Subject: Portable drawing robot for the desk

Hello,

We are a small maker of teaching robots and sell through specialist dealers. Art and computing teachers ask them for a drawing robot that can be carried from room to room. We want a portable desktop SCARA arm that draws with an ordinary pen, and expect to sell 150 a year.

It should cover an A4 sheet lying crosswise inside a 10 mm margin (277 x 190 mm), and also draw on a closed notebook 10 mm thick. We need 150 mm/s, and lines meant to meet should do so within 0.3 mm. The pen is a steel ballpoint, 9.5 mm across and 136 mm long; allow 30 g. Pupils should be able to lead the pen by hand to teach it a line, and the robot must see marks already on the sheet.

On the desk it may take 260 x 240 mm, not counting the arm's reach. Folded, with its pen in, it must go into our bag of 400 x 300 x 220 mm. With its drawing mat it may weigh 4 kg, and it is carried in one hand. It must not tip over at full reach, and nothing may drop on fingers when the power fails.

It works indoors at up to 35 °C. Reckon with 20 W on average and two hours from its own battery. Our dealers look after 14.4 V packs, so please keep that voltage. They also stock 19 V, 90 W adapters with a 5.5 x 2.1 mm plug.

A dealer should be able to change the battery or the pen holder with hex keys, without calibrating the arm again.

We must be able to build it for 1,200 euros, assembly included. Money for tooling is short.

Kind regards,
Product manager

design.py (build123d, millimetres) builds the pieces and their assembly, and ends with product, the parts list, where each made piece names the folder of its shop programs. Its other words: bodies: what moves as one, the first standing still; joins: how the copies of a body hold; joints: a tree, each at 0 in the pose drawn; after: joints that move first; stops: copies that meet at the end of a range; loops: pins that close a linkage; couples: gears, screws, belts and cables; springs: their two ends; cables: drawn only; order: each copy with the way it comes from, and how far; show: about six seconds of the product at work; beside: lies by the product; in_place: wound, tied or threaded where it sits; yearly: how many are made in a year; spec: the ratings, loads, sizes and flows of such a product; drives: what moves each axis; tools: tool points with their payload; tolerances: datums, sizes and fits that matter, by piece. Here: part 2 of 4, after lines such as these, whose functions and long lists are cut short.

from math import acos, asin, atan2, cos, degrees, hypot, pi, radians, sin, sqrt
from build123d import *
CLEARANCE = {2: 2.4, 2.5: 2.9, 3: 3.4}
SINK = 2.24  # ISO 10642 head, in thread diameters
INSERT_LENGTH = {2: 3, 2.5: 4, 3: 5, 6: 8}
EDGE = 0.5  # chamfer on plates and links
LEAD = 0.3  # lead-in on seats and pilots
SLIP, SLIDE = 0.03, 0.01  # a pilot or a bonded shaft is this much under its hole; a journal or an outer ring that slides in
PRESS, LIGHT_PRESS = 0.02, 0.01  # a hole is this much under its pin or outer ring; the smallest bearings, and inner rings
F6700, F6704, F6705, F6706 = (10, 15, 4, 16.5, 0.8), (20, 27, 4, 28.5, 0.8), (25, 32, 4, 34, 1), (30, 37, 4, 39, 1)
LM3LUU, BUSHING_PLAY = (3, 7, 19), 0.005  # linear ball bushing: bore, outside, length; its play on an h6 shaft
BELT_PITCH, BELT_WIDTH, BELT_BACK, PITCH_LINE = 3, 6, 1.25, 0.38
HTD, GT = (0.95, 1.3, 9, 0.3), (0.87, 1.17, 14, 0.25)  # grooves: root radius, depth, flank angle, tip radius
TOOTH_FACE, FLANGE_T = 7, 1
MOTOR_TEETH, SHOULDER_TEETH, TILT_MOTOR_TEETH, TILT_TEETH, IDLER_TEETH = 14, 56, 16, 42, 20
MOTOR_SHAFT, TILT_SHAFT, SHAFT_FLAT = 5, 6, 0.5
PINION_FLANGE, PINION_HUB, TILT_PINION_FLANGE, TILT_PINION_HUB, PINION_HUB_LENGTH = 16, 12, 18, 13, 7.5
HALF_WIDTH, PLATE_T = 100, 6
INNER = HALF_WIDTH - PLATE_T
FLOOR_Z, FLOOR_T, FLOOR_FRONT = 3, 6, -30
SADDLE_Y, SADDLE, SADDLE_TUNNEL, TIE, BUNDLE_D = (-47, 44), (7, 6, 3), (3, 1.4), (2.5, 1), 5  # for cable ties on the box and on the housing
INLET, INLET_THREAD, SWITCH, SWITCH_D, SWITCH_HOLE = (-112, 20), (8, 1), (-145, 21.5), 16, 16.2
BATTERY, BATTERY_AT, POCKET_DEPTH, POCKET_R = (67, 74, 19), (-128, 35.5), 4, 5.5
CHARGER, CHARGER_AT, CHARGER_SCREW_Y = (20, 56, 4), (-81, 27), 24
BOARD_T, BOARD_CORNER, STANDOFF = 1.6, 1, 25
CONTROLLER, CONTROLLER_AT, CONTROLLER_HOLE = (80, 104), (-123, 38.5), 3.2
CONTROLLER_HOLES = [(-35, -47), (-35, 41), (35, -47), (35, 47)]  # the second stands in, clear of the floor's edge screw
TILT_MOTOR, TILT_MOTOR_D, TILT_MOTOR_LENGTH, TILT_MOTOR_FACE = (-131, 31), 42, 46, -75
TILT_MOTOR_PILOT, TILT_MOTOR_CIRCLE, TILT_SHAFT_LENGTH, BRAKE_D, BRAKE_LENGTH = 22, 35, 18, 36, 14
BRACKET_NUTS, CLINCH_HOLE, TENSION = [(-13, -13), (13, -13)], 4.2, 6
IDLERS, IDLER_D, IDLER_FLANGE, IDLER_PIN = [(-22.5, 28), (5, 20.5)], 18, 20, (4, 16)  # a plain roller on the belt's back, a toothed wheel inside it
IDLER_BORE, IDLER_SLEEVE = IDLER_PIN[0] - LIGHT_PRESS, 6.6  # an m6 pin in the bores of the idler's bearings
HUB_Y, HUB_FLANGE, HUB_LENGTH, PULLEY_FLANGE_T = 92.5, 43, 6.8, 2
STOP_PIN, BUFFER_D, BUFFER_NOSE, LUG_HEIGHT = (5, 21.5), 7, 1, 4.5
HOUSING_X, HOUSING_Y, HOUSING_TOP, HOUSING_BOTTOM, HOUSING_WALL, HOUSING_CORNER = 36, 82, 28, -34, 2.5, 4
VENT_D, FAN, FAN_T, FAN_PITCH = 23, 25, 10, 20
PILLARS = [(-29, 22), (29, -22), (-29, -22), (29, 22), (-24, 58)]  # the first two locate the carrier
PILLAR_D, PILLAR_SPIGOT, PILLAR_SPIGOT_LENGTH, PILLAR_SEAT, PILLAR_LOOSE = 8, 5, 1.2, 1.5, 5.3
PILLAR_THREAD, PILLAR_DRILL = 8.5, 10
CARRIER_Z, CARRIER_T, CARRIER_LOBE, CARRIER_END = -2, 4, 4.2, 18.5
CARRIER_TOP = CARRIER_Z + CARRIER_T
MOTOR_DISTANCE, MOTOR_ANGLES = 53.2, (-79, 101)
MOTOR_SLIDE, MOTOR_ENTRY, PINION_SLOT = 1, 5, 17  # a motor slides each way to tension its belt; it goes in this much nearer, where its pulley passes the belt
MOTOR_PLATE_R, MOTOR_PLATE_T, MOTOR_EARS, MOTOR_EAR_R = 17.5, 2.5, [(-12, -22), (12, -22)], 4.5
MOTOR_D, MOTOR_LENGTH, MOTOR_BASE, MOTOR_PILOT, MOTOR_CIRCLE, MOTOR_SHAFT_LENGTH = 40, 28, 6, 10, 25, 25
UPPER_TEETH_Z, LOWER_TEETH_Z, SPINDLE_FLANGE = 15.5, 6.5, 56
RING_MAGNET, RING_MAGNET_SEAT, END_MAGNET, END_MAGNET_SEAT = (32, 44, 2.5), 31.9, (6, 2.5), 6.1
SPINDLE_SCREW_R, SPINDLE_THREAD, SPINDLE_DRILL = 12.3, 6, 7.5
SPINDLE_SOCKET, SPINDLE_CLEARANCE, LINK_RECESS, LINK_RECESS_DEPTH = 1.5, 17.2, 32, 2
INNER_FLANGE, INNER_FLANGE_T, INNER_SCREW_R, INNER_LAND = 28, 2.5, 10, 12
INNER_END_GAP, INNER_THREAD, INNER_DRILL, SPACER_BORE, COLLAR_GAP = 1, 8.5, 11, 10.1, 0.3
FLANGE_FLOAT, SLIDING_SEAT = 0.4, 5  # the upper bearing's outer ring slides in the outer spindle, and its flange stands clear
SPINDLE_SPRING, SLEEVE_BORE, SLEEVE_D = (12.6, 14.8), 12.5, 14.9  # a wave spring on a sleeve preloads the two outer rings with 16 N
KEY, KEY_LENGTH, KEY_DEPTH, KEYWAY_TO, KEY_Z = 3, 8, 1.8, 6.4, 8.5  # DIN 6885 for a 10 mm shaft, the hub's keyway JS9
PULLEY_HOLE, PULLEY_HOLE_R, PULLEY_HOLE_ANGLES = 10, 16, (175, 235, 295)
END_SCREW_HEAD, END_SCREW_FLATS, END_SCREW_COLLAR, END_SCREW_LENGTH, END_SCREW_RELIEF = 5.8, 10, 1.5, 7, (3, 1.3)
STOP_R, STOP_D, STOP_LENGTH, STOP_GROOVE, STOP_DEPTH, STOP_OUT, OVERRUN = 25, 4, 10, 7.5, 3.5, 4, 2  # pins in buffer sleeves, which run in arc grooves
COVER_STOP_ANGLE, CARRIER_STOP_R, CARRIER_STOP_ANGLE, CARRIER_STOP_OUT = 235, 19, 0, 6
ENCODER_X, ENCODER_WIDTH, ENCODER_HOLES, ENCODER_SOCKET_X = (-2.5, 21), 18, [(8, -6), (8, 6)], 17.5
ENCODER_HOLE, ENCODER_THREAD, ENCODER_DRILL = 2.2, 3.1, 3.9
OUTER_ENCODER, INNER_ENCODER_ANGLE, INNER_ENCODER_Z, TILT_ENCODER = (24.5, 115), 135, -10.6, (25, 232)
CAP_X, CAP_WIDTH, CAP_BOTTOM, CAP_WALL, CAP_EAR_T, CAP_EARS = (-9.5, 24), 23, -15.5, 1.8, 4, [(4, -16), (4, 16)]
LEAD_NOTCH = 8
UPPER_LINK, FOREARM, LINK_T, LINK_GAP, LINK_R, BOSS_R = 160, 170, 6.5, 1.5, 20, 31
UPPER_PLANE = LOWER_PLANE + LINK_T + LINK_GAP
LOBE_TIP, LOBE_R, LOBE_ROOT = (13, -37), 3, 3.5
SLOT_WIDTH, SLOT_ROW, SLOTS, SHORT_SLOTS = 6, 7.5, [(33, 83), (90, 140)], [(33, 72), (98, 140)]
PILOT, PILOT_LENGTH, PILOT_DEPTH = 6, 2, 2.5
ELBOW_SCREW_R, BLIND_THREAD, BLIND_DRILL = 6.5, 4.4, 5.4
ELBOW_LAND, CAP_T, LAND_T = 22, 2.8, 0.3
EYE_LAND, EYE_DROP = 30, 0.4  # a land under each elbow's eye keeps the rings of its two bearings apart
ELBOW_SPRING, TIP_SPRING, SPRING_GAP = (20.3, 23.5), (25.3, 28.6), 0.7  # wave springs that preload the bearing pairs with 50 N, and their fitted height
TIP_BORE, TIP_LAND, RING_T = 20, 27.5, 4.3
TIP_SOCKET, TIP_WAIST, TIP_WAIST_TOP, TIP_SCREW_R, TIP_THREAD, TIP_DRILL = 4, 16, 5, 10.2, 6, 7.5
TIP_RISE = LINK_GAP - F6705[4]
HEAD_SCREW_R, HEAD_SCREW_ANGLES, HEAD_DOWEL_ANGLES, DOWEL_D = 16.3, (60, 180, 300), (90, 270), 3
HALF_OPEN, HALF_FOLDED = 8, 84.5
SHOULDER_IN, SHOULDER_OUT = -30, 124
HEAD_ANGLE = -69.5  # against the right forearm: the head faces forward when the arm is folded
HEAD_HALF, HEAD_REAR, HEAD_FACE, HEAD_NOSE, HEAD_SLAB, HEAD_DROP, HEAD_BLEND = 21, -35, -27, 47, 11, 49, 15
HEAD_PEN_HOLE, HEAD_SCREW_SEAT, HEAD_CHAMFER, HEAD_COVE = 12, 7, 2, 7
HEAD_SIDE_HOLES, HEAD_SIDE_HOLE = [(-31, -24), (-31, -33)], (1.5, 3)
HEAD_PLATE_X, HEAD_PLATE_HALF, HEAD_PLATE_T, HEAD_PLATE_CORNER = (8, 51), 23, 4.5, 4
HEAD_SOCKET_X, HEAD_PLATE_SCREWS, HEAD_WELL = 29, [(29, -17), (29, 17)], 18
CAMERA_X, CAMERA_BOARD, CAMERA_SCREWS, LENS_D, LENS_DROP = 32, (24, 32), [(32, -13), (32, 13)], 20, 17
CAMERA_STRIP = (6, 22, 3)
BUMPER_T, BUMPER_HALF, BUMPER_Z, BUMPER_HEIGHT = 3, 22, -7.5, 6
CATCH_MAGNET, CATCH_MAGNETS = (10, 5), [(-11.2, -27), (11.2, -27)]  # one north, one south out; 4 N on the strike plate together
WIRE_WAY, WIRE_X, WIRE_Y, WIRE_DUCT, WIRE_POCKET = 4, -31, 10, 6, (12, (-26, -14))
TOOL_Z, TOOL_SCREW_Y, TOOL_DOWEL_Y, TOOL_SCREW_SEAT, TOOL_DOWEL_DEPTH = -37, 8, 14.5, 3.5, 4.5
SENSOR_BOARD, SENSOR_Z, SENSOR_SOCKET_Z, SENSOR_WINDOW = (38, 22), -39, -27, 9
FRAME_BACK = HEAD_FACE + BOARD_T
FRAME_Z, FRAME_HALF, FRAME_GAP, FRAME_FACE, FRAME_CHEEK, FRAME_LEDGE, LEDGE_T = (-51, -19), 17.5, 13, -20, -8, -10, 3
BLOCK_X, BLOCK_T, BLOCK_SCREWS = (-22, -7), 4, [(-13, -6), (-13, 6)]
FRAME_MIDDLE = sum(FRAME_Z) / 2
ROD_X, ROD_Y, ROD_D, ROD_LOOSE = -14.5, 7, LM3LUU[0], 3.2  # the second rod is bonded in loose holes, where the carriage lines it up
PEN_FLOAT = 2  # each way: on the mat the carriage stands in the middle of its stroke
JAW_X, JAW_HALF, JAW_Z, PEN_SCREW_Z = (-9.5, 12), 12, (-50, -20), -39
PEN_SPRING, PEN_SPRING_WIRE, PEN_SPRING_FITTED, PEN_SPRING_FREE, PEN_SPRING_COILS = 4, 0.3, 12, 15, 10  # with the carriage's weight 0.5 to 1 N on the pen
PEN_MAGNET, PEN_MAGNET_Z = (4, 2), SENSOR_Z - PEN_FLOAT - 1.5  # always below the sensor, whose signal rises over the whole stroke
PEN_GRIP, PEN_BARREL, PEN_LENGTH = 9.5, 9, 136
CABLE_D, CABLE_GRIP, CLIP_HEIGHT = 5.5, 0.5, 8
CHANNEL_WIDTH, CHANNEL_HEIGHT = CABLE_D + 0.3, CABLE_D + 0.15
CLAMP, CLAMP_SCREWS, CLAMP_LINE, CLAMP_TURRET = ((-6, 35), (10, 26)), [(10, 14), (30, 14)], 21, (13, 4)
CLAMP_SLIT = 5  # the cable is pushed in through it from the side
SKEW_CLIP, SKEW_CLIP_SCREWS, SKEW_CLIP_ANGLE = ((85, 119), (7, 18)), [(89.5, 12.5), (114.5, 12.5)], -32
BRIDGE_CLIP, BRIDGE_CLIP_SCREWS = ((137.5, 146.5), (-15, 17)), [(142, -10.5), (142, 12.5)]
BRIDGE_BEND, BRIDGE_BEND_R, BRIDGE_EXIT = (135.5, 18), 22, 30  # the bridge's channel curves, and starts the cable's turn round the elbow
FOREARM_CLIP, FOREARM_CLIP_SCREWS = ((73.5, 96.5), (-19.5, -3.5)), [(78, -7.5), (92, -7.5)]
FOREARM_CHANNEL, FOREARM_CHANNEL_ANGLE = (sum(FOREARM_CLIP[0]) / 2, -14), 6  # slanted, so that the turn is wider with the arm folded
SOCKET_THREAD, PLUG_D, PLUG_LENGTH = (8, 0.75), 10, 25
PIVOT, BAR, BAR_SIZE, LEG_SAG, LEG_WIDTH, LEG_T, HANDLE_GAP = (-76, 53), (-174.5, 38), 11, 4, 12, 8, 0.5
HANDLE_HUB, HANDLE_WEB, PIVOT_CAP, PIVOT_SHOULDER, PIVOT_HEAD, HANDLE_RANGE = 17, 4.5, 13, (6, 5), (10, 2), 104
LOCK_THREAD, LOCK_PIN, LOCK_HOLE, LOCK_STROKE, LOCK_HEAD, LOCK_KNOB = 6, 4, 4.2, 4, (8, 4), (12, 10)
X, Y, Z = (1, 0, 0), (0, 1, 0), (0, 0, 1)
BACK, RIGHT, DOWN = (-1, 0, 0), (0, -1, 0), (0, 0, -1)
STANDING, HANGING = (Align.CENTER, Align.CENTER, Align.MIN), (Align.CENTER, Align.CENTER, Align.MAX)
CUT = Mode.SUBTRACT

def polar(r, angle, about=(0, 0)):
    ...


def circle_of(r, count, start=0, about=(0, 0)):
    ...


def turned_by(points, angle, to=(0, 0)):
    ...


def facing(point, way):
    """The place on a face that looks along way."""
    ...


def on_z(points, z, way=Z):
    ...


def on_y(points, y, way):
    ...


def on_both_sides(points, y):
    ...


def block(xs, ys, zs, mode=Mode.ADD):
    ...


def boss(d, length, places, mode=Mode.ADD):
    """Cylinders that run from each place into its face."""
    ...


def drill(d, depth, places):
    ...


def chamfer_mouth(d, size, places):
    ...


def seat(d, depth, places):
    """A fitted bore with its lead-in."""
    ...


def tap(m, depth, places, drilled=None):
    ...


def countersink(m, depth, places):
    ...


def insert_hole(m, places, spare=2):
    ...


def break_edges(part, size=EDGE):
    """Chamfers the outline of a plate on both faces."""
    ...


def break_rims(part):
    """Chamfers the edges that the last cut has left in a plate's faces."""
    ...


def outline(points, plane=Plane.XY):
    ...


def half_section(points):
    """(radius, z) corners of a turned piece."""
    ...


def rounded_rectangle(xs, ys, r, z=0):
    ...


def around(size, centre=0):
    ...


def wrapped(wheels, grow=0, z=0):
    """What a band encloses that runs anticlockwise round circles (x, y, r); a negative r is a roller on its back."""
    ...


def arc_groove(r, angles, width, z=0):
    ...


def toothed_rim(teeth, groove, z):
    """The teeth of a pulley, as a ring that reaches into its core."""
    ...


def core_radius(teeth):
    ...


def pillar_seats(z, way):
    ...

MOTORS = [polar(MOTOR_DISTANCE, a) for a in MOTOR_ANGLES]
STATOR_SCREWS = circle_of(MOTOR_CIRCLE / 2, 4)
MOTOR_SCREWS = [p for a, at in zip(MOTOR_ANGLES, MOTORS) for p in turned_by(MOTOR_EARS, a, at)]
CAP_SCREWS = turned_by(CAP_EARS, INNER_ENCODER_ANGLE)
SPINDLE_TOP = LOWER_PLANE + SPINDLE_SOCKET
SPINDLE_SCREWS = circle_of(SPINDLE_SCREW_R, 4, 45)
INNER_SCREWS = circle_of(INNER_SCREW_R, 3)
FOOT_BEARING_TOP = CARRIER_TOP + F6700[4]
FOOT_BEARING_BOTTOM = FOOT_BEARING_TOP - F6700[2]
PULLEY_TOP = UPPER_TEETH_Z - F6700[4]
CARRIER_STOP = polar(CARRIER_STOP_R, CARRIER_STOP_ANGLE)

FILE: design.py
PULLEY_GROOVE = (CARRIER_STOP_ANGLE + HALF_OPEN + SHOULDER_IN - OVERRUN, CARRIER_STOP_ANGLE + HALF_OPEN + SHOULDER_OUT + OVERRUN)
PULLEY_HOLES = [polar(PULLEY_HOLE_R, CARRIER_STOP_ANGLE + a) for a in PULLEY_HOLE_ANGLES]


def carrier_outline():
    lobes = [(*p, CARRIER_LOBE) for p in PILLARS]
    right, left = [(*p, CARRIER_END) for p in MOTORS]
    right_ear, left_ear = [(*p, MOTOR_EAR_R) for p in MOTOR_SCREWS[1::2]]
    return wrapped([right_ear, right, lobes[1], lobes[3], left_ear, left, lobes[4], lobes[0], lobes[2]])


def pinion_slots():
    """The motors' pulleys come up through these, inside their belts."""
    with BuildSketch() as sketch:
        for angle in MOTOR_ANGLES:
            with Locations(polar(MOTOR_DISTANCE + (MOTOR_SLIDE - MOTOR_ENTRY) / 2, angle)):
                SlotCenterToCenter(MOTOR_SLIDE + MOTOR_ENTRY, PINION_SLOT, angle)
    return sketch.sketch


def motor_plate_blank():
    with BuildSketch() as sketch:
        add(wrapped([(0, 0, MOTOR_PLATE_R), *[(*p, MOTOR_EAR_R) for p in MOTOR_EARS]]))
        Circle(MOTOR_PILOT / 2 + 0.1, mode=CUT)
        with Locations(*MOTOR_EARS):
            SlotCenterToCenter(2 * MOTOR_SLIDE, CLEARANCE[3], mode=CUT)
    return sketch.sketch


def make_motor_plate():
    """Carries a motor, and slides under the carrier to tension the belt; its two screws are reached from below, also with the drive in the housing."""
    with BuildPart() as plate:
        extrude(motor_plate_blank(), MOTOR_PLATE_T, dir=Z)
        countersink(3, MOTOR_PLATE_T, on_z(STATOR_SCREWS, MOTOR_PLATE_T))
    return plate.part


def make_motor_carrier():
    with BuildPart() as carrier:
        extrude(carrier_outline(), CARRIER_T, dir=Z)
        seat(F6700[1] - LIGHT_PRESS, CARRIER_T, on_z([(0, 0)], CARRIER_T))
        extrude(pinion_slots(), CARRIER_T, mode=CUT)
        tap(3, CARRIER_T, on_z(MOTOR_SCREWS, CARRIER_T))
        pillar_seats(CARRIER_T, Z)
        countersink(2.5, CARRIER_T, on_z(PILLARS, 0, DOWN))
        tap(2.5, CARRIER_T, on_z(CAP_SCREWS, CARRIER_T))
        drill(STOP_D - PRESS, CARRIER_T, on_z([CARRIER_STOP], CARRIER_T))
    return carrier.part


PILLAR_LENGTH = HOUSING_TOP - CARRIER_TOP


def make_pillar():
    r, low, high = (PILLAR_SPIGOT - SLIP) / 2, -PILLAR_SPIGOT_LENGTH, PILLAR_LENGTH + PILLAR_SPIGOT_LENGTH
    with BuildPart() as pillar:
        Cylinder(PILLAR_D / 2, PILLAR_LENGTH, align=STANDING)
        boss(2 * r, high - low, on_z([(0, 0)], high))
        ends = pillar.edges().filter_by(GeomType.CIRCLE).sort_by(Axis.Z)
        chamfer([ends[0], ends[-1]], LEAD)
        tap(2.5, PILLAR_THREAD, on_z([(0, 0)], high) + on_z([(0, 0)], low, DOWN), PILLAR_DRILL)
    return pillar.part


OUTER_LENGTH = SPINDLE_TOP - UPPER_TEETH_Z
OUTER_SHOULDER = HOUSING_TOP - F6706[4] - COLLAR_GAP - UPPER_TEETH_Z


def make_outer_spindle():
    """Hollow spindle of the left upper link, with its pulley cut on it. The carrier's bearing sets its height; the cover's is bonded where it comes to lie."""
    core, collar, journal, bore = core_radius(SHOULDER_TEETH), RING_MAGNET_SEAT / 2, (F6706[0] - SLIP) / 2, (F6700[1] - LIGHT_PRESS) / 2
    flange, sliding, step = TOOTH_FACE + FLANGE_T, (F6700[1] + SLIDE) / 2, OUTER_LENGTH - SLIDING_SEAT
    with BuildPart() as spindle:
        revolve(half_section([(bore + LEAD, 0), (core, 0), (core, TOOTH_FACE), (SPINDLE_FLANGE / 2, TOOTH_FACE), (SPINDLE_FLANGE / 2, flange), (collar, flange),
                              (collar, OUTER_SHOULDER), (journal, OUTER_SHOULDER), (journal, OUTER_LENGTH - LEAD), (journal - LEAD, OUTER_LENGTH),
                              (sliding + LEAD, OUTER_LENGTH), (sliding, OUTER_LENGTH - LEAD), (sliding, step), (bore, step - LEAD), (bore, LEAD)]), Axis.Z)
        extrude(toothed_rim(SHOULDER_TEETH, HTD, 0), TOOTH_FACE, dir=Z)
        tap(2.5, SPINDLE_THREAD, on_z(SPINDLE_SCREWS, OUTER_LENGTH), SPINDLE_DRILL)
    return spindle.part


SPACER_Z = PULLEY_TOP + F6700[2]
UPPER_BEARING_TOP = SPINDLE_TOP + FLANGE_FLOAT + F6700[4]
SPACER_LENGTH = UPPER_BEARING_TOP - F6700[2] - SPACER_Z
SLEEVE_LENGTH = SPACER_LENGTH - SPRING_GAP


def make_spindle_spacer():
    """Between the inner rings of the two bearings in the outer spindle, so that the spindle screw's force passes their balls by."""
    with BuildPart() as spacer:
        Cylinder(INNER_LAND / 2, SPACER_LENGTH, align=STANDING)
        drill(SPACER_BORE, SPACER_LENGTH, on_z([(0, 0)], SPACER_LENGTH))
    return spacer.part


def make_spindle_sleeve():
    """Stands on the lower bearing's outer ring, and carries the wave spring under the upper one's."""
    with BuildPart() as sleeve:
        Cylinder(SLEEVE_D / 2, SLEEVE_LENGTH, align=STANDING)
        drill(SLEEVE_BORE, SLEEVE_LENGTH, on_z([(0, 0)], SLEEVE_LENGTH))
    return sleeve.part


PULLEY_LENGTH = PULLEY_TOP - FOOT_BEARING_TOP
PULLEY_TEETH = LOWER_TEETH_Z - FOOT_BEARING_TOP


def make_spindle_pulley():
    """Keyed to the inner spindle, and the spacer between its two lower bearings."""
    with BuildPart() as pulley:
        Cylinder(INNER_LAND / 2, PULLEY_LENGTH, align=STANDING)
        boss(SPINDLE_FLANGE, FLANGE_T, on_z([(0, 0)], PULLEY_TEETH))
        boss(2 * core_radius(SHOULDER_TEETH), TOOTH_FACE, on_z([(0, 0)], PULLEY_TEETH + TOOTH_FACE))
        extrude(toothed_rim(SHOULDER_TEETH, HTD, PULLEY_TEETH), TOOTH_FACE, dir=Z)
        seat(F6700[0], PULLEY_LENGTH, on_z([(0, 0)], PULLEY_LENGTH))
        block((0, KEYWAY_TO), around(KEY), (0, PULLEY_LENGTH), CUT)
        drill(PULLEY_HOLE, PULLEY_LENGTH, on_z(PULLEY_HOLES, PULLEY_LENGTH))
        extrude(arc_groove(CARRIER_STOP_R, PULLEY_GROOVE, STOP_GROOVE, PULLEY_TEETH - FLANGE_T), STOP_DEPTH, dir=Z, mode=CUT)  # runs on the carrier's stop pin
    return pulley.part


INNER_SHOULDER = UPPER_BEARING_TOP - UPPER_PLANE
INNER_END = FOOT_BEARING_BOTTOM + INNER_END_GAP - UPPER_PLANE
INNER_SHAFT = F6700[0] - SLIDE


def pilot_corners():
    """The end of a section: a pilot on the face z = 0."""
    r = (PILOT - SLIP) / 2
    return [(r, 0), (r, PILOT_LENGTH - LEAD), (r - LEAD, PILOT_LENGTH), (0, PILOT_LENGTH)]


def key_outline(plane):
    with BuildSketch(plane) as sketch:
        SlotOverall(KEY_LENGTH, KEY, rotation=90)
    return sketch.sketch


def keyway_outline():
    return key_outline(Plane.YZ.shift_origin((0, 0, KEY_Z - UPPER_PLANE)).offset(F6700[0] / 2))


def make_inner_spindle():
    """Spindle of the right upper link, which lies on z = 0."""
    r = INNER_SHAFT / 2
    with BuildPart() as spindle:
        revolve(half_section([(0, INNER_END), (r - LEAD, INNER_END), (r, INNER_END + LEAD), (r, INNER_SHOULDER), (INNER_LAND / 2, INNER_SHOULDER),
                              (INNER_LAND / 2, -INNER_FLANGE_T), (INNER_FLANGE / 2, -INNER_FLANGE_T), (INNER_FLANGE / 2, 0), *pilot_corners()]), Axis.Z)
        tap(4, INNER_THREAD, on_z([(0, 0)], INNER_END, DOWN), INNER_DRILL)
        countersink(2.5, INNER_FLANGE_T, on_z(INNER_SCREWS, -INNER_FLANGE_T, DOWN))
        extrude(keyway_outline(), -KEY_DEPTH, mode=CUT)
    return spindle.part


def make_spindle_screw():
    """Clamps the inner rings, the spacer and the pulley on the inner spindle, and carries the encoder's magnet."""
    neck, relief = END_SCREW_RELIEF
    with BuildPart() as screw:
        revolve(half_section([(0, -END_SCREW_HEAD), (INNER_LAND / 2, -END_SCREW_HEAD), (INNER_LAND / 2, 0), (neck / 2, 0), (neck / 2, relief), (2, relief),
                              (2, END_SCREW_LENGTH - EDGE), (2 - EDGE, END_SCREW_LENGTH), (0, END_SCREW_LENGTH)]), Axis.Z)
        for s in (-1, 1):
            block(around(INNER_LAND), (s * END_SCREW_FLATS / 2, s * INNER_LAND), (-END_SCREW_HEAD, -END_SCREW_COLLAR), CUT)
        drill(END_MAGNET_SEAT, END_MAGNET[1], on_z([(0, 0)], -END_SCREW_HEAD, DOWN))
    return screw.part


def make_encoder_cap():
    """Holds the inner spindle's encoder under the carrier, which is z = 0."""
    depth, board = CARRIER_Z - CAP_BOTTOM, INNER_ENCODER_Z - CARRIER_Z
    with BuildPart() as cap:
        extrude(rounded_rectangle(CAP_X, around(CAP_WIDTH), 3), -depth)
        with BuildSketch():
            with Locations((CAP_EARS[0][0], 0)):
                SlotCenterToCenter(2 * CAP_EARS[1][1], 8, 90)
        extrude(amount=-CAP_EAR_T)
        extrude(rounded_rectangle((CAP_X[0] + CAP_WALL, CAP_X[1] - CAP_WALL), around(CAP_WIDTH - 2 * CAP_WALL), 1), CAP_WALL - depth, mode=CUT)
        boss(6, board + depth - 1, on_z(ENCODER_HOLES, board))
        insert_hole(2, on_z(ENCODER_HOLES, board), 0.5)
        drill(CLEARANCE[2.5], CAP_EAR_T, on_z(CAP_EARS, 0))
        block((CAP_X[1] - CAP_WALL, CAP_X[1]), around(LEAD_NOTCH), (-LEAD_NOTCH, 0), CUT)
    return cap.part


# ---------------------------------------------------------------- links, each with its underside at z = 0

ELBOW_SCREWS = circle_of(ELBOW_SCREW_R, 3)
ELBOW_EYE = LINK_T + EYE_DROP
ELBOW_STACK = ELBOW_EYE + 2 * F6704[4]
HEAD_SCREWS = [polar(HEAD_SCREW_R, a) for a in HEAD_SCREW_ANGLES]
FOREARM_HEAD_SCREWS = turned_by(HEAD_SCREWS, HEAD_ANGLE, (FOREARM, 0))
HEAD_DOWELS = [polar(HEAD_SCREW_R, a) for a in HEAD_DOWEL_ANGLES]
FOREARM_HEAD_DOWELS = turned_by(HEAD_DOWELS, HEAD_ANGLE, (FOREARM, 0))
TIP_SCREWS = circle_of(TIP_SCREW_R, 3)
FOREARM_TIP_SCREWS = turned_by(TIP_SCREWS, 0, (FOREARM, 0))
LINK_CLIP_SCREWS = CLAMP_SCREWS + SKEW_CLIP_SCREWS + BRIDGE_CLIP_SCREWS
LEFT_GROOVE = (COVER_STOP_ANGLE - HALF_OPEN - SHOULDER_OUT - OVERRUN, COVER_STOP_ANGLE - HALF_OPEN - SHOULDER_IN + OVERRUN)
STOP_PLAY = degrees((STOP_GROOVE - BUFFER_D) / 2 / STOP_R)
RIGHT_GROOVE = (2 * HALF_OPEN, 2 * HALF_FOLDED - STOP_PLAY)  # the folded arm rests on this stop, with the head clear of the housing


def upper_link_outline():
    return wrapped([(0, 0, BOSS_R), (UPPER_LINK, 0, LINK_R)])


def lobed_link_outline():
    """The right upper link has a lobe on its boss, with a steep flank toward the elbow."""
    x, y = LOBE_TIP
    taper = asin((BOSS_R - LINK_R) / UPPER_LINK)
    root_x = x + LOBE_R + LOBE_ROOT
    root_y = (root_x * sin(taper) - BOSS_R - LOBE_ROOT) / cos(taper)
    return wrapped([(0, 0, BOSS_R), (x, y, LOBE_R), (root_x, root_y, -LOBE_ROOT), (UPPER_LINK, 0, LINK_R)])


def forearm_outline():
    return wrapped([(0, 0, LINK_R), (FOREARM, 0, LINK_R)])


def forearm_slots(outer_row):
    with BuildSketch() as sketch:
        for y, row in ((SLOT_ROW, SLOTS), (-SLOT_ROW, outer_row)):
            for start, end in row:
                with Locations(((start + end) / 2, y)):
                    SlotOverall(end - start, SLOT_WIDTH)
    return sketch.sketch


def hub_face(x, screws):
    """Pilot and three blind threads in a link's underside."""
    seat(PILOT, PILOT_DEPTH, on_z([(x, 0)], 0, DOWN))
    tap(2.5, BLIND_THREAD, on_z([(x + u, v) for u, v in screws], 0, DOWN), BLIND_DRILL)


def bearing_eye(x, bearing, length=LINK_T):
    seat(bearing[1] - PRESS, length, on_z([(x, 0)], LINK_T))
    chamfer_mouth(bearing[1] - PRESS, LEAD, on_z([(x, 0)], LINK_T - length, DOWN))


def elbow_eye(x):
    """The lower bearing's flange lies on a land under the link."""
    boss(EYE_LAND, EYE_DROP, on_z([(x, 0)], 0))
    bearing_eye(x, F6704, ELBOW_EYE)


def make_right_upper_link():
    with BuildPart() as link:
        extrude(lobed_link_outline(), LINK_T, dir=Z)
        break_edges(link)
        hub_face(0, INNER_SCREWS)
        hub_face(UPPER_LINK, ELBOW_SCREWS)
        extrude(arc_groove(STOP_R, RIGHT_GROOVE, STOP_GROOVE), STOP_DEPTH, dir=Z, mode=CUT)  # limits the angle between the upper links
        tap(2.5, LINK_T, on_z(LINK_CLIP_SCREWS, LINK_T))
    return link.part


def make_left_upper_link():
    with BuildPart() as link:
        extrude(upper_link_outline(), LINK_T, dir=Z)
        break_edges(link)
        elbow_eye(UPPER_LINK)
        drill(SPINDLE_CLEARANCE, LINK_T, on_z([(0, 0)], LINK_T))
        seat(F6706[0], SPINDLE_SOCKET, on_z([(0, 0)], 0, DOWN))
        drill(LINK_RECESS, LINK_RECESS_DEPTH, on_z([(0, 0)], LINK_T))
        countersink(2.5, LINK_T - LINK_RECESS_DEPTH, on_z(SPINDLE_SCREWS, LINK_T - LINK_RECESS_DEPTH))
        extrude(arc_groove(STOP_R, LEFT_GROOVE, STOP_GROOVE), STOP_DEPTH, dir=Z, mode=CUT)  # runs on the cover's stop pin
        drill(STOP_D - PRESS, LINK_T, on_z([(STOP_R, 0)], LINK_T))
    return link.part


def make_right_forearm():
    tip = on_z([(FOREARM, 0)], LINK_T + TIP_RISE)
    with BuildPart() as link:
        extrude(forearm_outline(), LINK_T, dir=Z)
        break_edges(link)
        extrude(forearm_slots(SHORT_SLOTS), LINK_T, mode=CUT)
        break_rims(link)
        elbow_eye(0)
        boss(TIP_LAND, TIP_RISE, tip)
        drill(HEAD_PEN_HOLE, LINK_T + TIP_RISE, tip)
        seat(F6705[0] + SLIP, TIP_SOCKET, tip)
        countersink(2, LINK_T, on_z(FOREARM_TIP_SCREWS, 0, DOWN))
        tap(2.5, LINK_T, on_z(FOREARM_HEAD_SCREWS + FOREARM_CLIP_SCREWS, LINK_T))
        drill(DOWEL_D - PRESS, LINK_T, on_z(FOREARM_HEAD_DOWELS, LINK_T))  # the dowels centre the head on the tip's axis
    return link.part


def make_left_forearm():
    with BuildPart() as link:
        extrude(forearm_outline(), LINK_T, dir=Z)
        break_edges(link)
        extrude(forearm_slots(SLOTS), LINK_T, mode=CUT)
        break_rims(link)
        hub_face(0, ELBOW_SCREWS)
        bearing_eye(FOREARM, F6705)
    return link.part


ELBOW_END = -SPRING_GAP - ELBOW_STACK


def make_elbow_hub():
    """Hangs from the link above, at z = 0, through the wave spring and both elbow bearings."""
    r, end = (F6704[0] - SLIDE) / 2, ELBOW_END
    with BuildPart() as hub:
        revolve(half_section([(0, end), (r - LEAD, end), (r, end + LEAD), (r, 0), *pilot_corners()]), Axis.Z)
        seat(PILOT, 2 * PILOT_DEPTH, on_z([(0, 0)], end, DOWN))
        drill(CLEARANCE[2.5], -end, on_z(ELBOW_SCREWS, 0))
    return hub.part


def make_elbow_cap():
    """Its land, at z = 0, bears on the hub and the lower bearing's inner ring."""
    face = -LAND_T - CAP_T
    with BuildPart() as cap:
        revolve(half_section([(0, face), (LINK_R - EDGE, face), (LINK_R, face + EDGE), (LINK_R, -LAND_T), (ELBOW_LAND / 2, -LAND_T), (ELBOW_LAND / 2, 0), *pilot_corners()]), Axis.Z)
        countersink(2.5, -face, on_z(ELBOW_SCREWS, face, DOWN))
    return cap.part


TIP_STACK = LINK_T + 2 * F6705[4]
TIP_HEAD = TIP_STACK + SPRING_GAP

def make_tip_ring():
    """Hollow pivot of the tip joint: three screws draw it onto the floor of its socket in the right forearm, whose land is z = 0."""
    bore, waist, journal, top = TIP_BORE / 2, TIP_WAIST / 2, (F6705[0] - SLIDE) / 2, TIP_HEAD + RING_T
    with BuildPart() as ring:
        revolve(half_section([(waist, -TIP_SOCKET), (journal - LEAD, -TIP_SOCKET), (journal, LEAD - TIP_SOCKET), (journal, TIP_HEAD), (LINK_R, TIP_HEAD), (LINK_R, top - EDGE),
                              (LINK_R - EDGE, top), (bore + EDGE, top), (bore, top - EDGE), (bore, TIP_WAIST_TOP), (waist, TIP_WAIST_TOP)]), Axis.Z)
        tap(2, TIP_THREAD, on_z(TIP_SCREWS, -TIP_SOCKET, DOWN), TIP_DRILL)
    return ring.part


# ---------------------------------------------------------------- head

TOOL_SCREWS = [(s * TOOL_SCREW_Y, TOOL_Z) for s in (-1, 1)]
TOOL_DOWELS = [(s * TOOL_DOWEL_Y, TOOL_Z) for s in (-1, 1)]
RODS = [(ROD_X, s * ROD_Y) for s in (-1, 1)]
CARRIAGE_Z = (FRAME_Z[0] + LEDGE_T + PEN_FLOAT, FRAME_Z[1] - LEDGE_T - PEN_FLOAT)
SPRING_FLOOR = FRAME_Z[1] - LEDGE_T - PEN_SPRING_FITTED


def on_x(points, x, way):
    return [facing((x, y, z), way) for y, z in points]


def make_head_bracket():
    brow = (HEAD_PLATE_X[1], 0)
    with BuildPart() as bracket:
        with BuildSketch(Plane.XZ) as side:
            with BuildLine():
                Polyline(brow, (HEAD_REAR, 0), (HEAD_REAR, -HEAD_DROP), (HEAD_FACE, -HEAD_DROP), (HEAD_FACE, -HEAD_SLAB), (HEAD_NOSE, -HEAD_SLAB), (HEAD_NOSE, -HEAD_COVE))
                TangentArc((HEAD_NOSE, -HEAD_COVE), brow, tangent=(0, 1))  # the nose runs out to the head plate's edge
            make_face()
            fillet([v for v in side.vertices() if (v.X, v.Y) == (HEAD_FACE, -HEAD_SLAB)], HEAD_BLEND)
        extrude(amount=HEAD_HALF, both=True)
        cheeks = bracket.faces().filter_by(Plane.XZ).edges()
        chamfer([e for e in cheeks if e.center().X < HEAD_REAR + EDGE or e.center().X > HEAD_NOSE - EDGE], HEAD_CHAMFER)
        drill(HEAD_PEN_HOLE, HEAD_SLAB, on_z([(0, 0)], 0))
        drill(CLEARANCE[2.5], HEAD_SLAB, on_z(HEAD_SCREWS, 0))
        drill(5.4, HEAD_BLEND, on_z(HEAD_SCREWS, -HEAD_SCREW_SEAT))
        seat(DOWEL_D + SLIP, HEAD_SLAB, on_z(HEAD_DOWELS, 0))
        drill(CATCH_MAGNET[0] + 0.3, CATCH_MAGNET[1], on_x(CATCH_MAGNETS, HEAD_REAR, BACK))
        # camera, socket and head plate
        drill(HEAD_WELL, HEAD_SLAB, on_z([(HEAD_SOCKET_X, 0)], 0))
        notch = [(HEAD_SOCKET_X, HEAD_WELL / 2), (HEAD_NOSE - CAMERA_STRIP[0] - 1, (CAMERA_STRIP[1] + 1) / 2), (HEAD_NOSE, (CAMERA_STRIP[1] + 1) / 2)]  # open to the well, for plug and lead
        extrude(outline(notch + [(x, -y) for x, y in reversed(notch)], Plane.XY.offset(-HEAD_SLAB)), CAMERA_STRIP[2] + 0.4, dir=Z, mode=CUT)
        insert_hole(2, on_z(CAMERA_SCREWS, -HEAD_SLAB, DOWN), 0.5)
        insert_hole(2.5, on_z(HEAD_PLATE_SCREWS, 0), 1)
        drill(CLEARANCE[2.5], HEAD_SLAB, on_z(HEAD_PLATE_SCREWS, 0))
        drill(*HEAD_SIDE_HOLE, on_both_sides(HEAD_SIDE_HOLES, HEAD_HALF))
        # tool interface: two screws and two dowels
        wall = HEAD_FACE - HEAD_REAR
        drill(CLEARANCE[3], wall, on_x(TOOL_SCREWS, HEAD_REAR, BACK))
        drill(6.4, wall - TOOL_SCREW_SEAT, on_x(TOOL_SCREWS, HEAD_REAR, BACK))
        seat(DOWEL_D + SLIP, wall, on_x(TOOL_DOWELS, HEAD_REAR, BACK))
        # way for the pen sensor's lead: a groove, a duct that passes its plug, and a pocket for its slack
        (reach, zs), duct = WIRE_POCKET, around(WIRE_WAY, WIRE_X)
        block((duct[0], duct[0] + reach), around(SENSOR_WINDOW), zs, CUT)
        block(duct, around(WIRE_DUCT), (zs[1], 0), CUT)
        way = [(WIRE_X, 0), (WIRE_X + WIRE_Y, WIRE_Y), (-3, WIRE_Y), (8, WIRE_Y - 1.5), (HEAD_SOCKET_X, 0)]
        for a, b in zip(way, way[1:]):
            extrude(wrapped([(*a, WIRE_WAY / 2 - 0.5), (*b, WIRE_WAY / 2 - 0.5)]), WIRE_WAY + 1, dir=DOWN, mode=CUT)
    return bracket.part


def bumper_outline():
    corner, cheek, lean = HEAD_HALF - HEAD_CHAMFER, HEAD_REAR + HEAD_CHAMFER, BUMPER_T * (sqrt(2) - 1)
    half = [(HEAD_REAR, corner), (cheek, HEAD_HALF), (cheek, BUMPER_HALF), (HEAD_REAR - BUMPER_T + BUMPER_HALF - corner - lean, BUMPER_HALF), (HEAD_REAR - BUMPER_T, corner + lean)]
    with BuildSketch() as sketch:
        add(outline(half + [(x, -y) for x, y in reversed(half)]))
        fillet([v for v in sketch.vertices() if v.X < HEAD_REAR], 1.5)
    return sketch.sketch


def make_head_bumper():
    """Rubber round the back of the bracket's slab. Where the arm is swung aside and folded too far, it meets the edge of the housing's cover."""
    with BuildPart() as bumper:
        extrude(bumper_outline(), BUMPER_HEIGHT, dir=Z)
    return bumper.part


def make_head_plate():
    """Lies on the bracket and wraps round the end of the right forearm."""
    with BuildPart() as plate:
        extrude(rounded_rectangle(HEAD_PLATE_X, around(2 * HEAD_PLATE_HALF), HEAD_PLATE_CORNER), HEAD_PLATE_T)
        chamfer(plate.faces().sort_by(Axis.Z)[-1].edges(), 0.8)
        extrude(wrapped([(0, 0, LINK_R), (*polar(-FOREARM, -HEAD_ANGLE), LINK_R)], EDGE), HEAD_PLATE_T, dir=Z, mode=CUT)
        countersink(2.5, HEAD_PLATE_T, on_z(HEAD_PLATE_SCREWS, HEAD_PLATE_T))
        drill(SOCKET_THREAD[0] + 0.4, HEAD_PLATE_T, on_z([(HEAD_SOCKET_X, 0)], HEAD_PLATE_T))
    return plate.part


BLOCK_HOLES = [(x, FRAME_MIDDLE + z) for x, z in BLOCK_SCREWS]


def make_tool_frame():
    """The pen tool's fixed part: back, two cheeks, and two ledges that hold the guide rods and stop the carriage."""
    low, high = FRAME_Z
    with BuildPart() as frame:
        block((FRAME_BACK, FRAME_CHEEK), around(2 * FRAME_HALF), FRAME_Z)
        chamfer(frame.edges().filter_by(Axis.Y).group_by(Axis.X)[0].sort_by(Axis.Z)[-1], 2.5)
        block((FRAME_FACE, FRAME_CHEEK), around(2 * FRAME_GAP), (low + LEDGE_T, high - LEDGE_T), CUT)
        block((FRAME_LEDGE, FRAME_CHEEK), around(2 * FRAME_GAP), FRAME_Z, CUT)
        block((FRAME_BACK, FRAME_FACE), around(SENSOR_WINDOW), (SENSOR_Z - 6, high), CUT)
        for rod, d in zip(RODS, (ROD_D + SLIP, ROD_LOOSE)):
            seat(d, high - low, on_z([rod], low, DOWN))
        insert_hole(3, on_x(TOOL_SCREWS, FRAME_BACK, BACK), FRAME_FACE - FRAME_BACK - INSERT_LENGTH[3])
        seat(DOWEL_D + SLIP, TOOL_DOWEL_DEPTH, on_x(TOOL_DOWELS, FRAME_BACK, BACK))
        insert_hole(2, on_both_sides(BLOCK_HOLES, FRAME_HALF), FRAME_HALF - FRAME_GAP - INSERT_LENGTH[2])
    return frame.part


def make_side_block():
    """Guard on each cheek of the tool frame, which is y = 0."""
    with BuildPart() as guard:
        block(BLOCK_X, (-BLOCK_T, 0), around(FRAME_Z[1] - FRAME_Z[0]))
        chamfer(guard.faces().sort_by(Axis.Y)[0].edges(), 0.8)
        countersink(2, BLOCK_T, on_y(BLOCK_SCREWS, -BLOCK_T, RIGHT))
    return guard.part


PEN_SEAT = PEN_GRIP / 2 + 0.15
PEN_SHIFT = PEN_SEAT - PEN_GRIP / 2  # the set screw presses the pen against the right jaw


def make_pen_carriage():
    back, height = FRAME_FACE + 0.5, JAW_Z[1] - JAW_Z[0]
    with BuildPart() as carriage:
        block(JAW_X, around(2 * JAW_HALF), JAW_Z)
        chamfer(carriage.edges().filter_by(Axis.Z).group_by(Axis.X)[-1], 1)
        block((back, JAW_X[0]), around(2 * JAW_HALF), CARRIAGE_Z)
        extrude(wrapped([(0, PEN_SHIFT, PEN_SEAT), (JAW_X[1], PEN_SHIFT, PEN_SEAT + 1.5)], z=JAW_Z[0]), height, dir=Z, mode=CUT)
        insert_hole(3, on_y([(0, PEN_SCREW_Z)], JAW_HALF, Y), 4)
        seat(LM3LUU[1] + SLIP, CARRIAGE_Z[1] - CARRIAGE_Z[0], on_z(RODS, CARRIAGE_Z[1]))  # for the ball bushings
        drill(PEN_SPRING + 0.7, CARRIAGE_Z[1] - SPRING_FLOOR, on_z([(ROD_X, 0)], CARRIAGE_Z[1]))
        drill(PEN_MAGNET[0] + 0.3, PEN_MAGNET[1], on_x([(0, PEN_MAGNET_Z)], back, BACK))
    return carriage.part


def make_pen_spring():
    return tube(PEN_SPRING - 2 * PEN_SPRING_WIRE, PEN_SPRING, PEN_SPRING_FITTED)


# ---------------------------------------------------------------- cable clips, each on its link's top face

def clip(extent, screws, corner):
    with BuildPart() as body:
        extrude(rounded_rectangle(*extent, corner), CLIP_HEIGHT)
        chamfer(body.faces().sort_by(Axis.Z)[-1].edges(), 0.6)
        countersink(2.5, CLIP_HEIGHT, on_z(screws, CLIP_HEIGHT))
    return body.part


def cable_tunnel(point, angle, length, height=CHANNEL_HEIGHT):
    """A round-topped channel that is open toward the link; one that is lower than the cable grips it."""
    with BuildSketch(Plane((*point, 0), x_dir=(*polar(1, angle + 90), 0), z_dir=(*polar(1, angle), 0))) as section:
        SlotOverall(2 * height, CHANNEL_WIDTH, 90)
    extrude(section.sketch, length / 2, both=True, mode=CUT)


def middle(extent):
    return (sum(extent[0]) / 2, sum(extent[1]) / 2)


def make_cable_clamp():
    """Takes the cable from above, over the shoulder, and turns it along the link."""
    (rear, front), (_, side) = CLAMP
    length, rise = CLAMP_TURRET
    with BuildPart() as clamp:
        add(clip(CLAMP, CLAMP_SCREWS, 2))
        extrude(rounded_rectangle((rear, rear + length), (2 * CLAMP_LINE - side, side), 2, CLIP_HEIGHT - 1), rise + 1)
        cable_tunnel(((rear + length + front) / 2, CLAMP_LINE), 0, front - rear - length + 2, CABLE_D - CABLE_GRIP)
        extrude(rounded_rectangle((rear + 2, rear + length + 5), around(CABLE_D + 0.5, CLAMP_LINE), CABLE_D / 2), CLIP_HEIGHT + rise, mode=CUT)
        block((rear + length - CLAMP_SLIT, rear + length), (CLAMP_LINE, side), (0, CLIP_HEIGHT + rise), CUT)
    return clamp.part


def make_skew_clip():
    with BuildPart() as body:
        add(clip(SKEW_CLIP, SKEW_CLIP_SCREWS, 4))
        cable_tunnel(middle(SKEW_CLIP), SKEW_CLIP_ANGLE, 40)
    return body.part


def make_bridge_clip():
    with BuildPart() as body:
        add(clip(BRIDGE_CLIP, BRIDGE_CLIP_SCREWS, 4))
        with BuildSketch(Plane((*polar(BRIDGE_BEND_R, -90, BRIDGE_BEND), 0), x_dir=Y, z_dir=X)):
            SlotOverall(2 * CHANNEL_HEIGHT, CHANNEL_WIDTH, 90)
        revolve(axis=Axis((*BRIDGE_BEND, 0), Z), revolution_arc=2 * BRIDGE_EXIT, mode=CUT)
    return body.part


def make_forearm_clip():
    with BuildPart() as body:
        add(clip(FOREARM_CLIP, FOREARM_CLIP_SCREWS, 1.5))
        cable_tunnel(FOREARM_CHANNEL, FOREARM_CHANNEL_ANGLE, 30, CABLE_D - CABLE_GRIP)
    return body.part


# ---------------------------------------------------------------- circuit boards, bare

def board(xs, ys, holes):
    with BuildPart() as laminate:
        extrude(rounded_rectangle(xs, ys, BOARD_CORNER), BOARD_T)
        for d, points in holes:
            drill(d, BOARD_T, on_z(points, BOARD_T))
    return laminate.part


def make_controller_board():
    return board(around(CONTROLLER[0]), around(CONTROLLER[1]), [(CONTROLLER_HOLE, CONTROLLER_HOLES)])


def make_encoder_board():
    """The sensor stands at the origin; it reads a magnet above it or a ring beside it."""
    return board(ENCODER_X, around(ENCODER_WIDTH), [(ENCODER_HOLE, ENCODER_HOLES)])


SENSOR_HOLES = [(3.4, [(y, 0) for y, _ in TOOL_SCREWS]), (3.2, [(y, 0) for y, _ in TOOL_DOWELS])]


def make_pen_sensor_board():
    return board(around(SENSOR_BOARD[0]), around(SENSOR_BOARD[1]), SENSOR_HOLES)


# ---------------------------------------------------------------- bought parts

def revolved(points):
    with BuildPart() as part:
        revolve(half_section(points), Axis.Z)
    return part.part


def tube(bore, d, length):
    return revolved([(bore / 2, 0), (d / 2, 0), (d / 2, length), (bore / 2, length)])


def hexagon(across, z0, z1, mode=Mode.ADD):
    with BuildSketch(Plane.XY.offset(z0)) as sketch:
        RegularPolygon(across / 2, 6, major_radius=False)
    extrude(sketch.sketch, z1 - z0, mode=mode)


def socket_screw(head, m, length, key, top, depth):
    """head: the section's corners from the shank up to the axis."""
    with BuildPart() as screw:
        revolve(half_section([(0, -length), (0.39 * m, -length), (m / 2, 0.11 * m - length), *head, (0, top)]), Axis.Z)
        hexagon(key, top, top - depth, CUT)
    return screw.part


def make_cap_screw(m, length):
    r = {2: 1.9, 2.5: 2.25, 3: 2.75}[m]
    return socket_screw([(m / 2, 0), (r, 0), (r, 0.9 * m), (r - 0.08 * m, m)], m, length, m - 0.5, m, 0.55 * m)


def make_countersunk_screw(m, length):
    return socket_screw([(m / 2, (1 - SINK) * m / 2), (SINK * m / 2, 0)], m, length, {2: 1.3, 2.5: 1.5, 3: 2}[m], 0, 0.44 * m)


def make_button_screw(length):
    return socket_screw([(1.5, 0), (2.85, 0), (2.85, 0.25), (2.6, 0.66), (2, 1.25), (1.3, 1.65)], 3, length, 2, 1.65, 1)


def make_set_screw(length):
    return socket_screw([(1.5, 0)], 3, length, 1.5, 0, 1.5)


def make_pivot_screw():
    (d, length), (head, height) = PIVOT_SHOULDER, PIVOT_HEAD
    return socket_screw([(2, -length), (d / 2, -length), (d / 2, 0), (head / 2, 0), (head / 2, height)], 4, length + PLATE_T, 3, height, height)


def make_insert(m):
    return revolved([(m / 2, 0), (m / 2, -INSERT_LENGTH[m]), (m / 2 + 0.5, -INSERT_LENGTH[m]), (m / 2 + 0.5, 0)])


def make_pin(d, length, end=None):
    end = end or d / 10
    return revolved([(0, 0), (d / 2 - end, 0), (d / 2, end), (d / 2, length - end), (d / 2 - end, length), (0, length)])


def make_nut(m, across, height):
    with BuildPart() as nut:
        hexagon(across, 0, height)
        corner = across / sqrt(3)
        revolve(half_section([(m / 2, 0), (across / 2, 0), (corner + 0.01, height / 5), (corner + 0.01, height * 0.8), (across / 2, height), (m / 2, height)]), Axis.Z, mode=Mode.INTERSECT)
    return nut.part


def make_buffer():
    """Its nose leads the leg of the balance spring onto it."""
    bore, r, length = IDLER_PIN[0] / 2, BUFFER_D / 2, IDLER_PIN[1] - PLATE_T
    return revolved([(bore, 0), (r, 0), (r, length - BUFFER_NOSE), (r - BUFFER_NOSE, length), (bore, length)])


def make_sleeve(length):
    return tube(STOP_D, BUFFER_D, length)


def make_clinch_nut():
    return revolved([(1.5, -0.9), (CLINCH_HOLE / 2, -0.9), (CLINCH_HOLE / 2, 0), (3.15, 0), (3.15, 1.5), (1.5, 1.5)])


def make_standoff():
    with BuildPart() as standoff:
        hexagon(5.5, 0, STANDOFF)
        Cylinder(1.5, FLOOR_T, align=HANGING)
        tap(3, 9, on_z([(0, 0)], STANDOFF))
    return standoff.part


def make_key():
    with BuildPart() as key:
        extrude(key_outline(Plane.YZ), KEY)
    return key.part


def make_bearing(bore, d, width, flange, flange_t):
    """Inner and outer ring, the outer with its shields; a flange lies below z = 0."""
    low, high, split, race = -flange_t, width - flange_t, bore / 2 + 0.3 * (d - bore) / 2, d / 2 - 0.25 * (d - bore) / 2
    inner = revolved([(bore / 2, low + 0.2), (bore / 2 + 0.2, low), (split, low), (split, high), (bore / 2 + 0.2, high), (bore / 2, high - 0.2)])
    rim = [(flange / 2, low), (flange / 2, 0), (d / 2, 0)] if flange else [(d / 2, low)]
    outer = revolved([(split + 0.1, low + 0.2), (race, low + 0.2), (race, low), *rim, (d / 2, high), (race, high), (race, high - 0.2), (split + 0.1, high - 0.2)])
    return inner, outer


def make_pinion(teeth, groove, bore, flange, hub):
    """Teeth about z = 0, hub above; a set screw holds it on the shaft's flat."""
    half = TOOTH_FACE / 2
    with BuildPart() as pulley:
        Cylinder(core_radius(teeth), TOOTH_FACE)
        extrude(toothed_rim(teeth, groove, -half), TOOTH_FACE, dir=Z)
        boss(flange, 0.75, on_z([(0, 0)], half, DOWN) + on_z([(0, 0)], -half))
        boss(hub, PINION_HUB_LENGTH, on_z([(0, 0)], half + 0.75, DOWN))
        Cylinder(bore / 2, 4 * PINION_HUB_LENGTH, mode=CUT)
        tap(3, hub / 2, [facing((hub / 2, 0, PINION_SCREW_Z), X)])
    return pulley.part


PINION_SCREW_Z = (TOOTH_FACE + PINION_HUB_LENGTH) / 2 + 0.75


def make_belt(wheels):
    """The belt's back and cord, about z = 0; its teeth are left out."""
    with BuildPart() as belt:
        extrude(wrapped(wheels, BELT_BACK, -BELT_WIDTH / 2), BELT_WIDTH, dir=Z)
        extrude(wrapped(wheels, 0, -BELT_WIDTH / 2), BELT_WIDTH, dir=Z, mode=CUT)
    return belt.part


def make_idler():
    """Sleeve and flanged roller of a ball-bearing idler, standing on the side plate at z = 0."""
    low, r, rim = INNER - HUB_Y, IDLER_D / 2, IDLER_FLANGE / 2
    high = low + TOOTH_FACE
    roller = revolved([(3.4, low - 1), (rim, low - 1), (rim, low), (r, low), (r, high), (rim, high), (rim, high + 1), (3.4, high + 1)])
    return tube(IDLER_BORE, IDLER_SLEEVE, high + 1), roller


def make_toothed_idler():
    """Sleeve and toothed wheel, standing likewise."""
    low = INNER - HUB_Y
    with BuildPart() as wheel:
        revolve(half_section([(3.4, low), (core_radius(IDLER_TEETH), low), (core_radius(IDLER_TEETH), low + TOOTH_FACE), (3.4, low + TOOTH_FACE)]), Axis.Z)
        extrude(toothed_rim(IDLER_TEETH, GT, low), TOOTH_FACE, dir=Z)
    return tube(IDLER_BORE, IDLER_SLEEVE, low + TOOTH_FACE), wheel.part


def make_plunger():
    """Threaded body, and the sprung pin with its knob; the handle's face is z = 0."""
    (across, head), (knob, height), r, tip = LOCK_HEAD, LOCK_KNOB, (LOCK_PIN - SLIP) / 2, -LEG_T - LOCK_STROKE
    with BuildPart() as body:
        hexagon(across, 0, head)
        Cylinder(LOCK_THREAD / 2, LEG_T, align=HANGING)
        drill(LOCK_PIN + SLIP, head + LEG_T, on_z([(0, 0)], head))
    return body.part, revolved([(0, tip), (r - LEAD, tip), (r, tip + LEAD), (r, head), (across / 2, head), (across / 2, head + height / 2), (knob / 2, head + height - 3),
                                (knob / 2, head + height - 1), (knob / 2 - 1, head + height), (0, head + height)])


def make_cable_tie():
    """Drawn tight round a saddle's bridge and the leads on it; the wall is z = 0."""
    (width, t), centre = TIE, SADDLE[2] + BUNDLE_D / 2
    with BuildPart() as tie:
        with BuildSketch(Plane.YZ):
            for grow, mode in ((t, Mode.ADD), (0, CUT)):
                with Locations((0, centre)):
                    Circle(SADDLE[1] / 2 + grow, mode=mode)
                    Rectangle(SADDLE[1] + 2 * grow, centre - SADDLE_TUNNEL[1] + grow, align=(Align.CENTER, Align.MAX), mode=mode)
        extrude(amount=width / 2, both=True)
        block(around(width + 2), (SADDLE[1] / 2 + 0.5, SADDLE[1] / 2 + 4), around(4, centre))
    return tie.part


def make_shoulder_motor():
    """Stator with the encoder in its base, and the outer rotor with its shaft; the mounting face is z = 0."""
    r, bell = MOTOR_D / 2, -MOTOR_LENGTH
    with BuildPart() as stator:
        revolve(half_section([(2.55, 1.5), (MOTOR_PILOT / 2, 1.5), (MOTOR_PILOT / 2, 0), (r, 0), (r, -MOTOR_BASE), (7, -MOTOR_BASE), (7, -MOTOR_BASE - 2),
                              (r - 3, -MOTOR_BASE - 2), (r - 3, bell + 4), (2.55, bell + 4)]), Axis.Z)
        tap(3, MOTOR_BASE - 1, on_z(STATOR_SCREWS, 0))
    with BuildPart() as rotor:
        revolve(half_section([(0, bell), (r - 2, bell), (r, bell + 2), (r, bell + 4), (r - 0.4, bell + 4), (r - 0.4, -2 * MOTOR_BASE), (r, -2 * MOTOR_BASE), (r, -MOTOR_BASE - 0.5), (r - 2.6, -MOTOR_BASE - 0.5),
                              (r - 2.6, bell + 2.5), (MOTOR_SHAFT / 2, bell + 2.5), (MOTOR_SHAFT / 2, MOTOR_SHAFT_LENGTH), (0, MOTOR_SHAFT_LENGTH)]), Axis.Z)
        block((MOTOR_SHAFT / 2 - SHAFT_FLAT, MOTOR_SHAFT), around(MOTOR_SHAFT), (6, MOTOR_SHAFT_LENGTH), CUT)
    return stator.part, rotor.part


def make_tilt_motor():
    """Case, with encoder and brake at its rear, and output shaft of the gear motor; the mounting face is z = 0."""
    with BuildPart() as case:
        revolve(half_section([(0, -TILT_MOTOR_LENGTH), (TILT_MOTOR_D / 2 - 1, -TILT_MOTOR_LENGTH), (TILT_MOTOR_D / 2, 1 - TILT_MOTOR_LENGTH), (TILT_MOTOR_D / 2, 0),
                              (TILT_MOTOR_PILOT / 2, 0), (TILT_MOTOR_PILOT / 2, 1.5), (0, 1.5)]), Axis.Z)
        boss(BRAKE_D, BRAKE_LENGTH, on_z([(0, 0)], -TILT_MOTOR_LENGTH))
        drill(TILT_SHAFT + 0.1, 14, on_z([(0, 0)], 2))
        tap(3, 7, on_z(circle_of(TILT_MOTOR_CIRCLE / 2, 4, 45), 0))
    with BuildPart() as output:
        boss(TILT_SHAFT, TILT_SHAFT_LENGTH + 12, on_z([(0, 0)], TILT_SHAFT_LENGTH))
        block((TILT_SHAFT / 2 - SHAFT_FLAT, TILT_SHAFT), around(TILT_SHAFT), (3, TILT_SHAFT_LENGTH), CUT)
    return case.part, output.part


def make_fan():
    with BuildPart() as fan:
        extrude(rounded_rectangle(around(FAN), around(FAN), 2.5), FAN_T)
        drill(VENT_D, FAN_T, on_z([(0, 0)], FAN_T))
        Cylinder(6, FAN_T - 0.5, align=STANDING)
        with PolarLocations(FAN / 3, 5):
            Box(FAN / 3 - 0.5, 1.5, FAN_T - 2, align=STANDING)
        drill(2.8, FAN_T, on_z(circle_of(FAN_PITCH / sqrt(2), 4, 45), FAN_T))
    return fan.part


def make_battery():
    with BuildPart() as battery:
        extrude(rounded_rectangle(around(BATTERY[0]), around(BATTERY[1]), POCKET_R), BATTERY[2])
        fillet(battery.faces().sort_by(Axis.Z)[-1].edges(), 3)
    return battery.part


def make_charger():
    with BuildPart() as charger:
        extrude(rounded_rectangle(around(CHARGER[0]), around(CHARGER[1]), 2), CHARGER[2])
        block(around(CHARGER[0] - 2), around(CHARGER[1] - 18), (CHARGER[2], 11))
        drill(CLEARANCE[3], CHARGER[2], on_z([(0, s * CHARGER_SCREW_Y) for s in (-1, 1)], CHARGER[2]))
    return charger.part


def make_inlet():
    return revolved([(0, -13), (3.25, -13), (3.25, -8), (4, -8), (4, 0), (5, 0), (5, 2), (2.9, 2), (2.9, -8), (1, -8), (1, 0), (0, 0)])


def make_switch():
    return revolved([(0, -22), (6.5, -22), (6.5, -14), (SWITCH_D / 2, -14), (SWITCH_D / 2, 0), (9, 0), (9, 1), (8, 1.6), (6, 1.6), (6, 2.2), (0, 2.2)])


def make_socket():
    """M8 panel socket; the panel's face is z = 0."""
    return revolved([(0, -9), (SOCKET_THREAD[0] / 2, -9), (SOCKET_THREAD[0] / 2, 0), (5, 0), (5, 1), (4, 1), (4, 8), (0, 8)])


def make_plug():
    r = PLUG_D / 2
    with BuildPart() as plug:
        revolve(half_section([(4, 1), (r - 0.3, 1), (r, 1.3), (r, 10), (r - 0.6, 10.4), (r - 0.6, 11.5), (r + 0.3, 12), (r + 0.3, 20), (r - 0.5, 21), (r - 0.5, 22), (r, 22.4),
                              (r - 0.3, 1 + PLUG_LENGTH), (0, 1 + PLUG_LENGTH), (0, 8.5), (4, 8.5)]), Axis.Z)
        with PolarLocations(r + 0.2, 12):
            with Locations((0, 0, 5.5)):
                Cylinder(0.5, 7, mode=CUT)
    return plug.part


def make_camera():
    """Board, holder and lens barrel, hanging from z = 0; and the connector strip at its front edge."""
    r, front = LENS_D / 2, HEAD_NOSE - CAMERA_X
    with BuildPart() as camera:
        block((-CAMERA_BOARD[0] / 2, front), around(CAMERA_BOARD[1]), (-BOARD_T, 0))
        extrude(rounded_rectangle(around(LENS_D + 1), around(LENS_D + 1), 2, -BOARD_T), -3)
        revolve(half_section([(0, -2), (r, -2), (r, 1 - LENS_DROP), (r - 1, -LENS_DROP), (5.5, -LENS_DROP), (4.5, 2.5 - LENS_DROP), (2.5, 1.8 - LENS_DROP), (0, 1.5 - LENS_DROP)]), Axis.Z)
        drill(2.2, BOARD_T, on_z([(0, y) for _, y in CAMERA_SCREWS], 0))
    with BuildPart() as strip:
        block((front - CAMERA_STRIP[0], front + 0.5), around(CAMERA_STRIP[1]), (0, CAMERA_STRIP[2]))
        with Locations((front, 0, CAMERA_STRIP[2])):
            with GridLocations(1, CAMERA_STRIP[1] / 8, 1, 7):
                Box(4, 1.2, 2, mode=CUT)
    return camera.part, strip.part


def make_pen():
    """A steel ballpoint, point at z = 0: barrel with button, clip and refill; and the grip with its cone."""
    grip, r, top = 54, PEN_BARREL / 2, PEN_LENGTH - 14
    with BuildPart() as barrel:
        revolve(half_section([(0, 0), (0.4, 0.2), (1, 2.5), (1, grip), (r, grip), (r, top - 1), (r - 1, top), (2.6, top), (2.6, PEN_LENGTH - 0.6), (2, PEN_LENGTH), (0, PEN_LENGTH)]), Axis.Z)
        extrude(outline([(r - 1, top - 1), (r + 2.6, top - 1), (r + 2.6, top - 28), (r + 0.6, top - 32), (r + 0.6, top - 30), (r + 1.8, top - 27), (r + 1.8, top - 4), (r - 1, top - 4)], Plane.XZ), 1.6, both=True)
    front = revolved([(1, 3.5), (1.6, 3.5), (3.7, 17), (3.7, 18), (PEN_GRIP / 2 - 0.3, 18.5), (PEN_GRIP / 2, 21), (PEN_GRIP / 2, grip), (1, grip)])
    return barrel.part, front
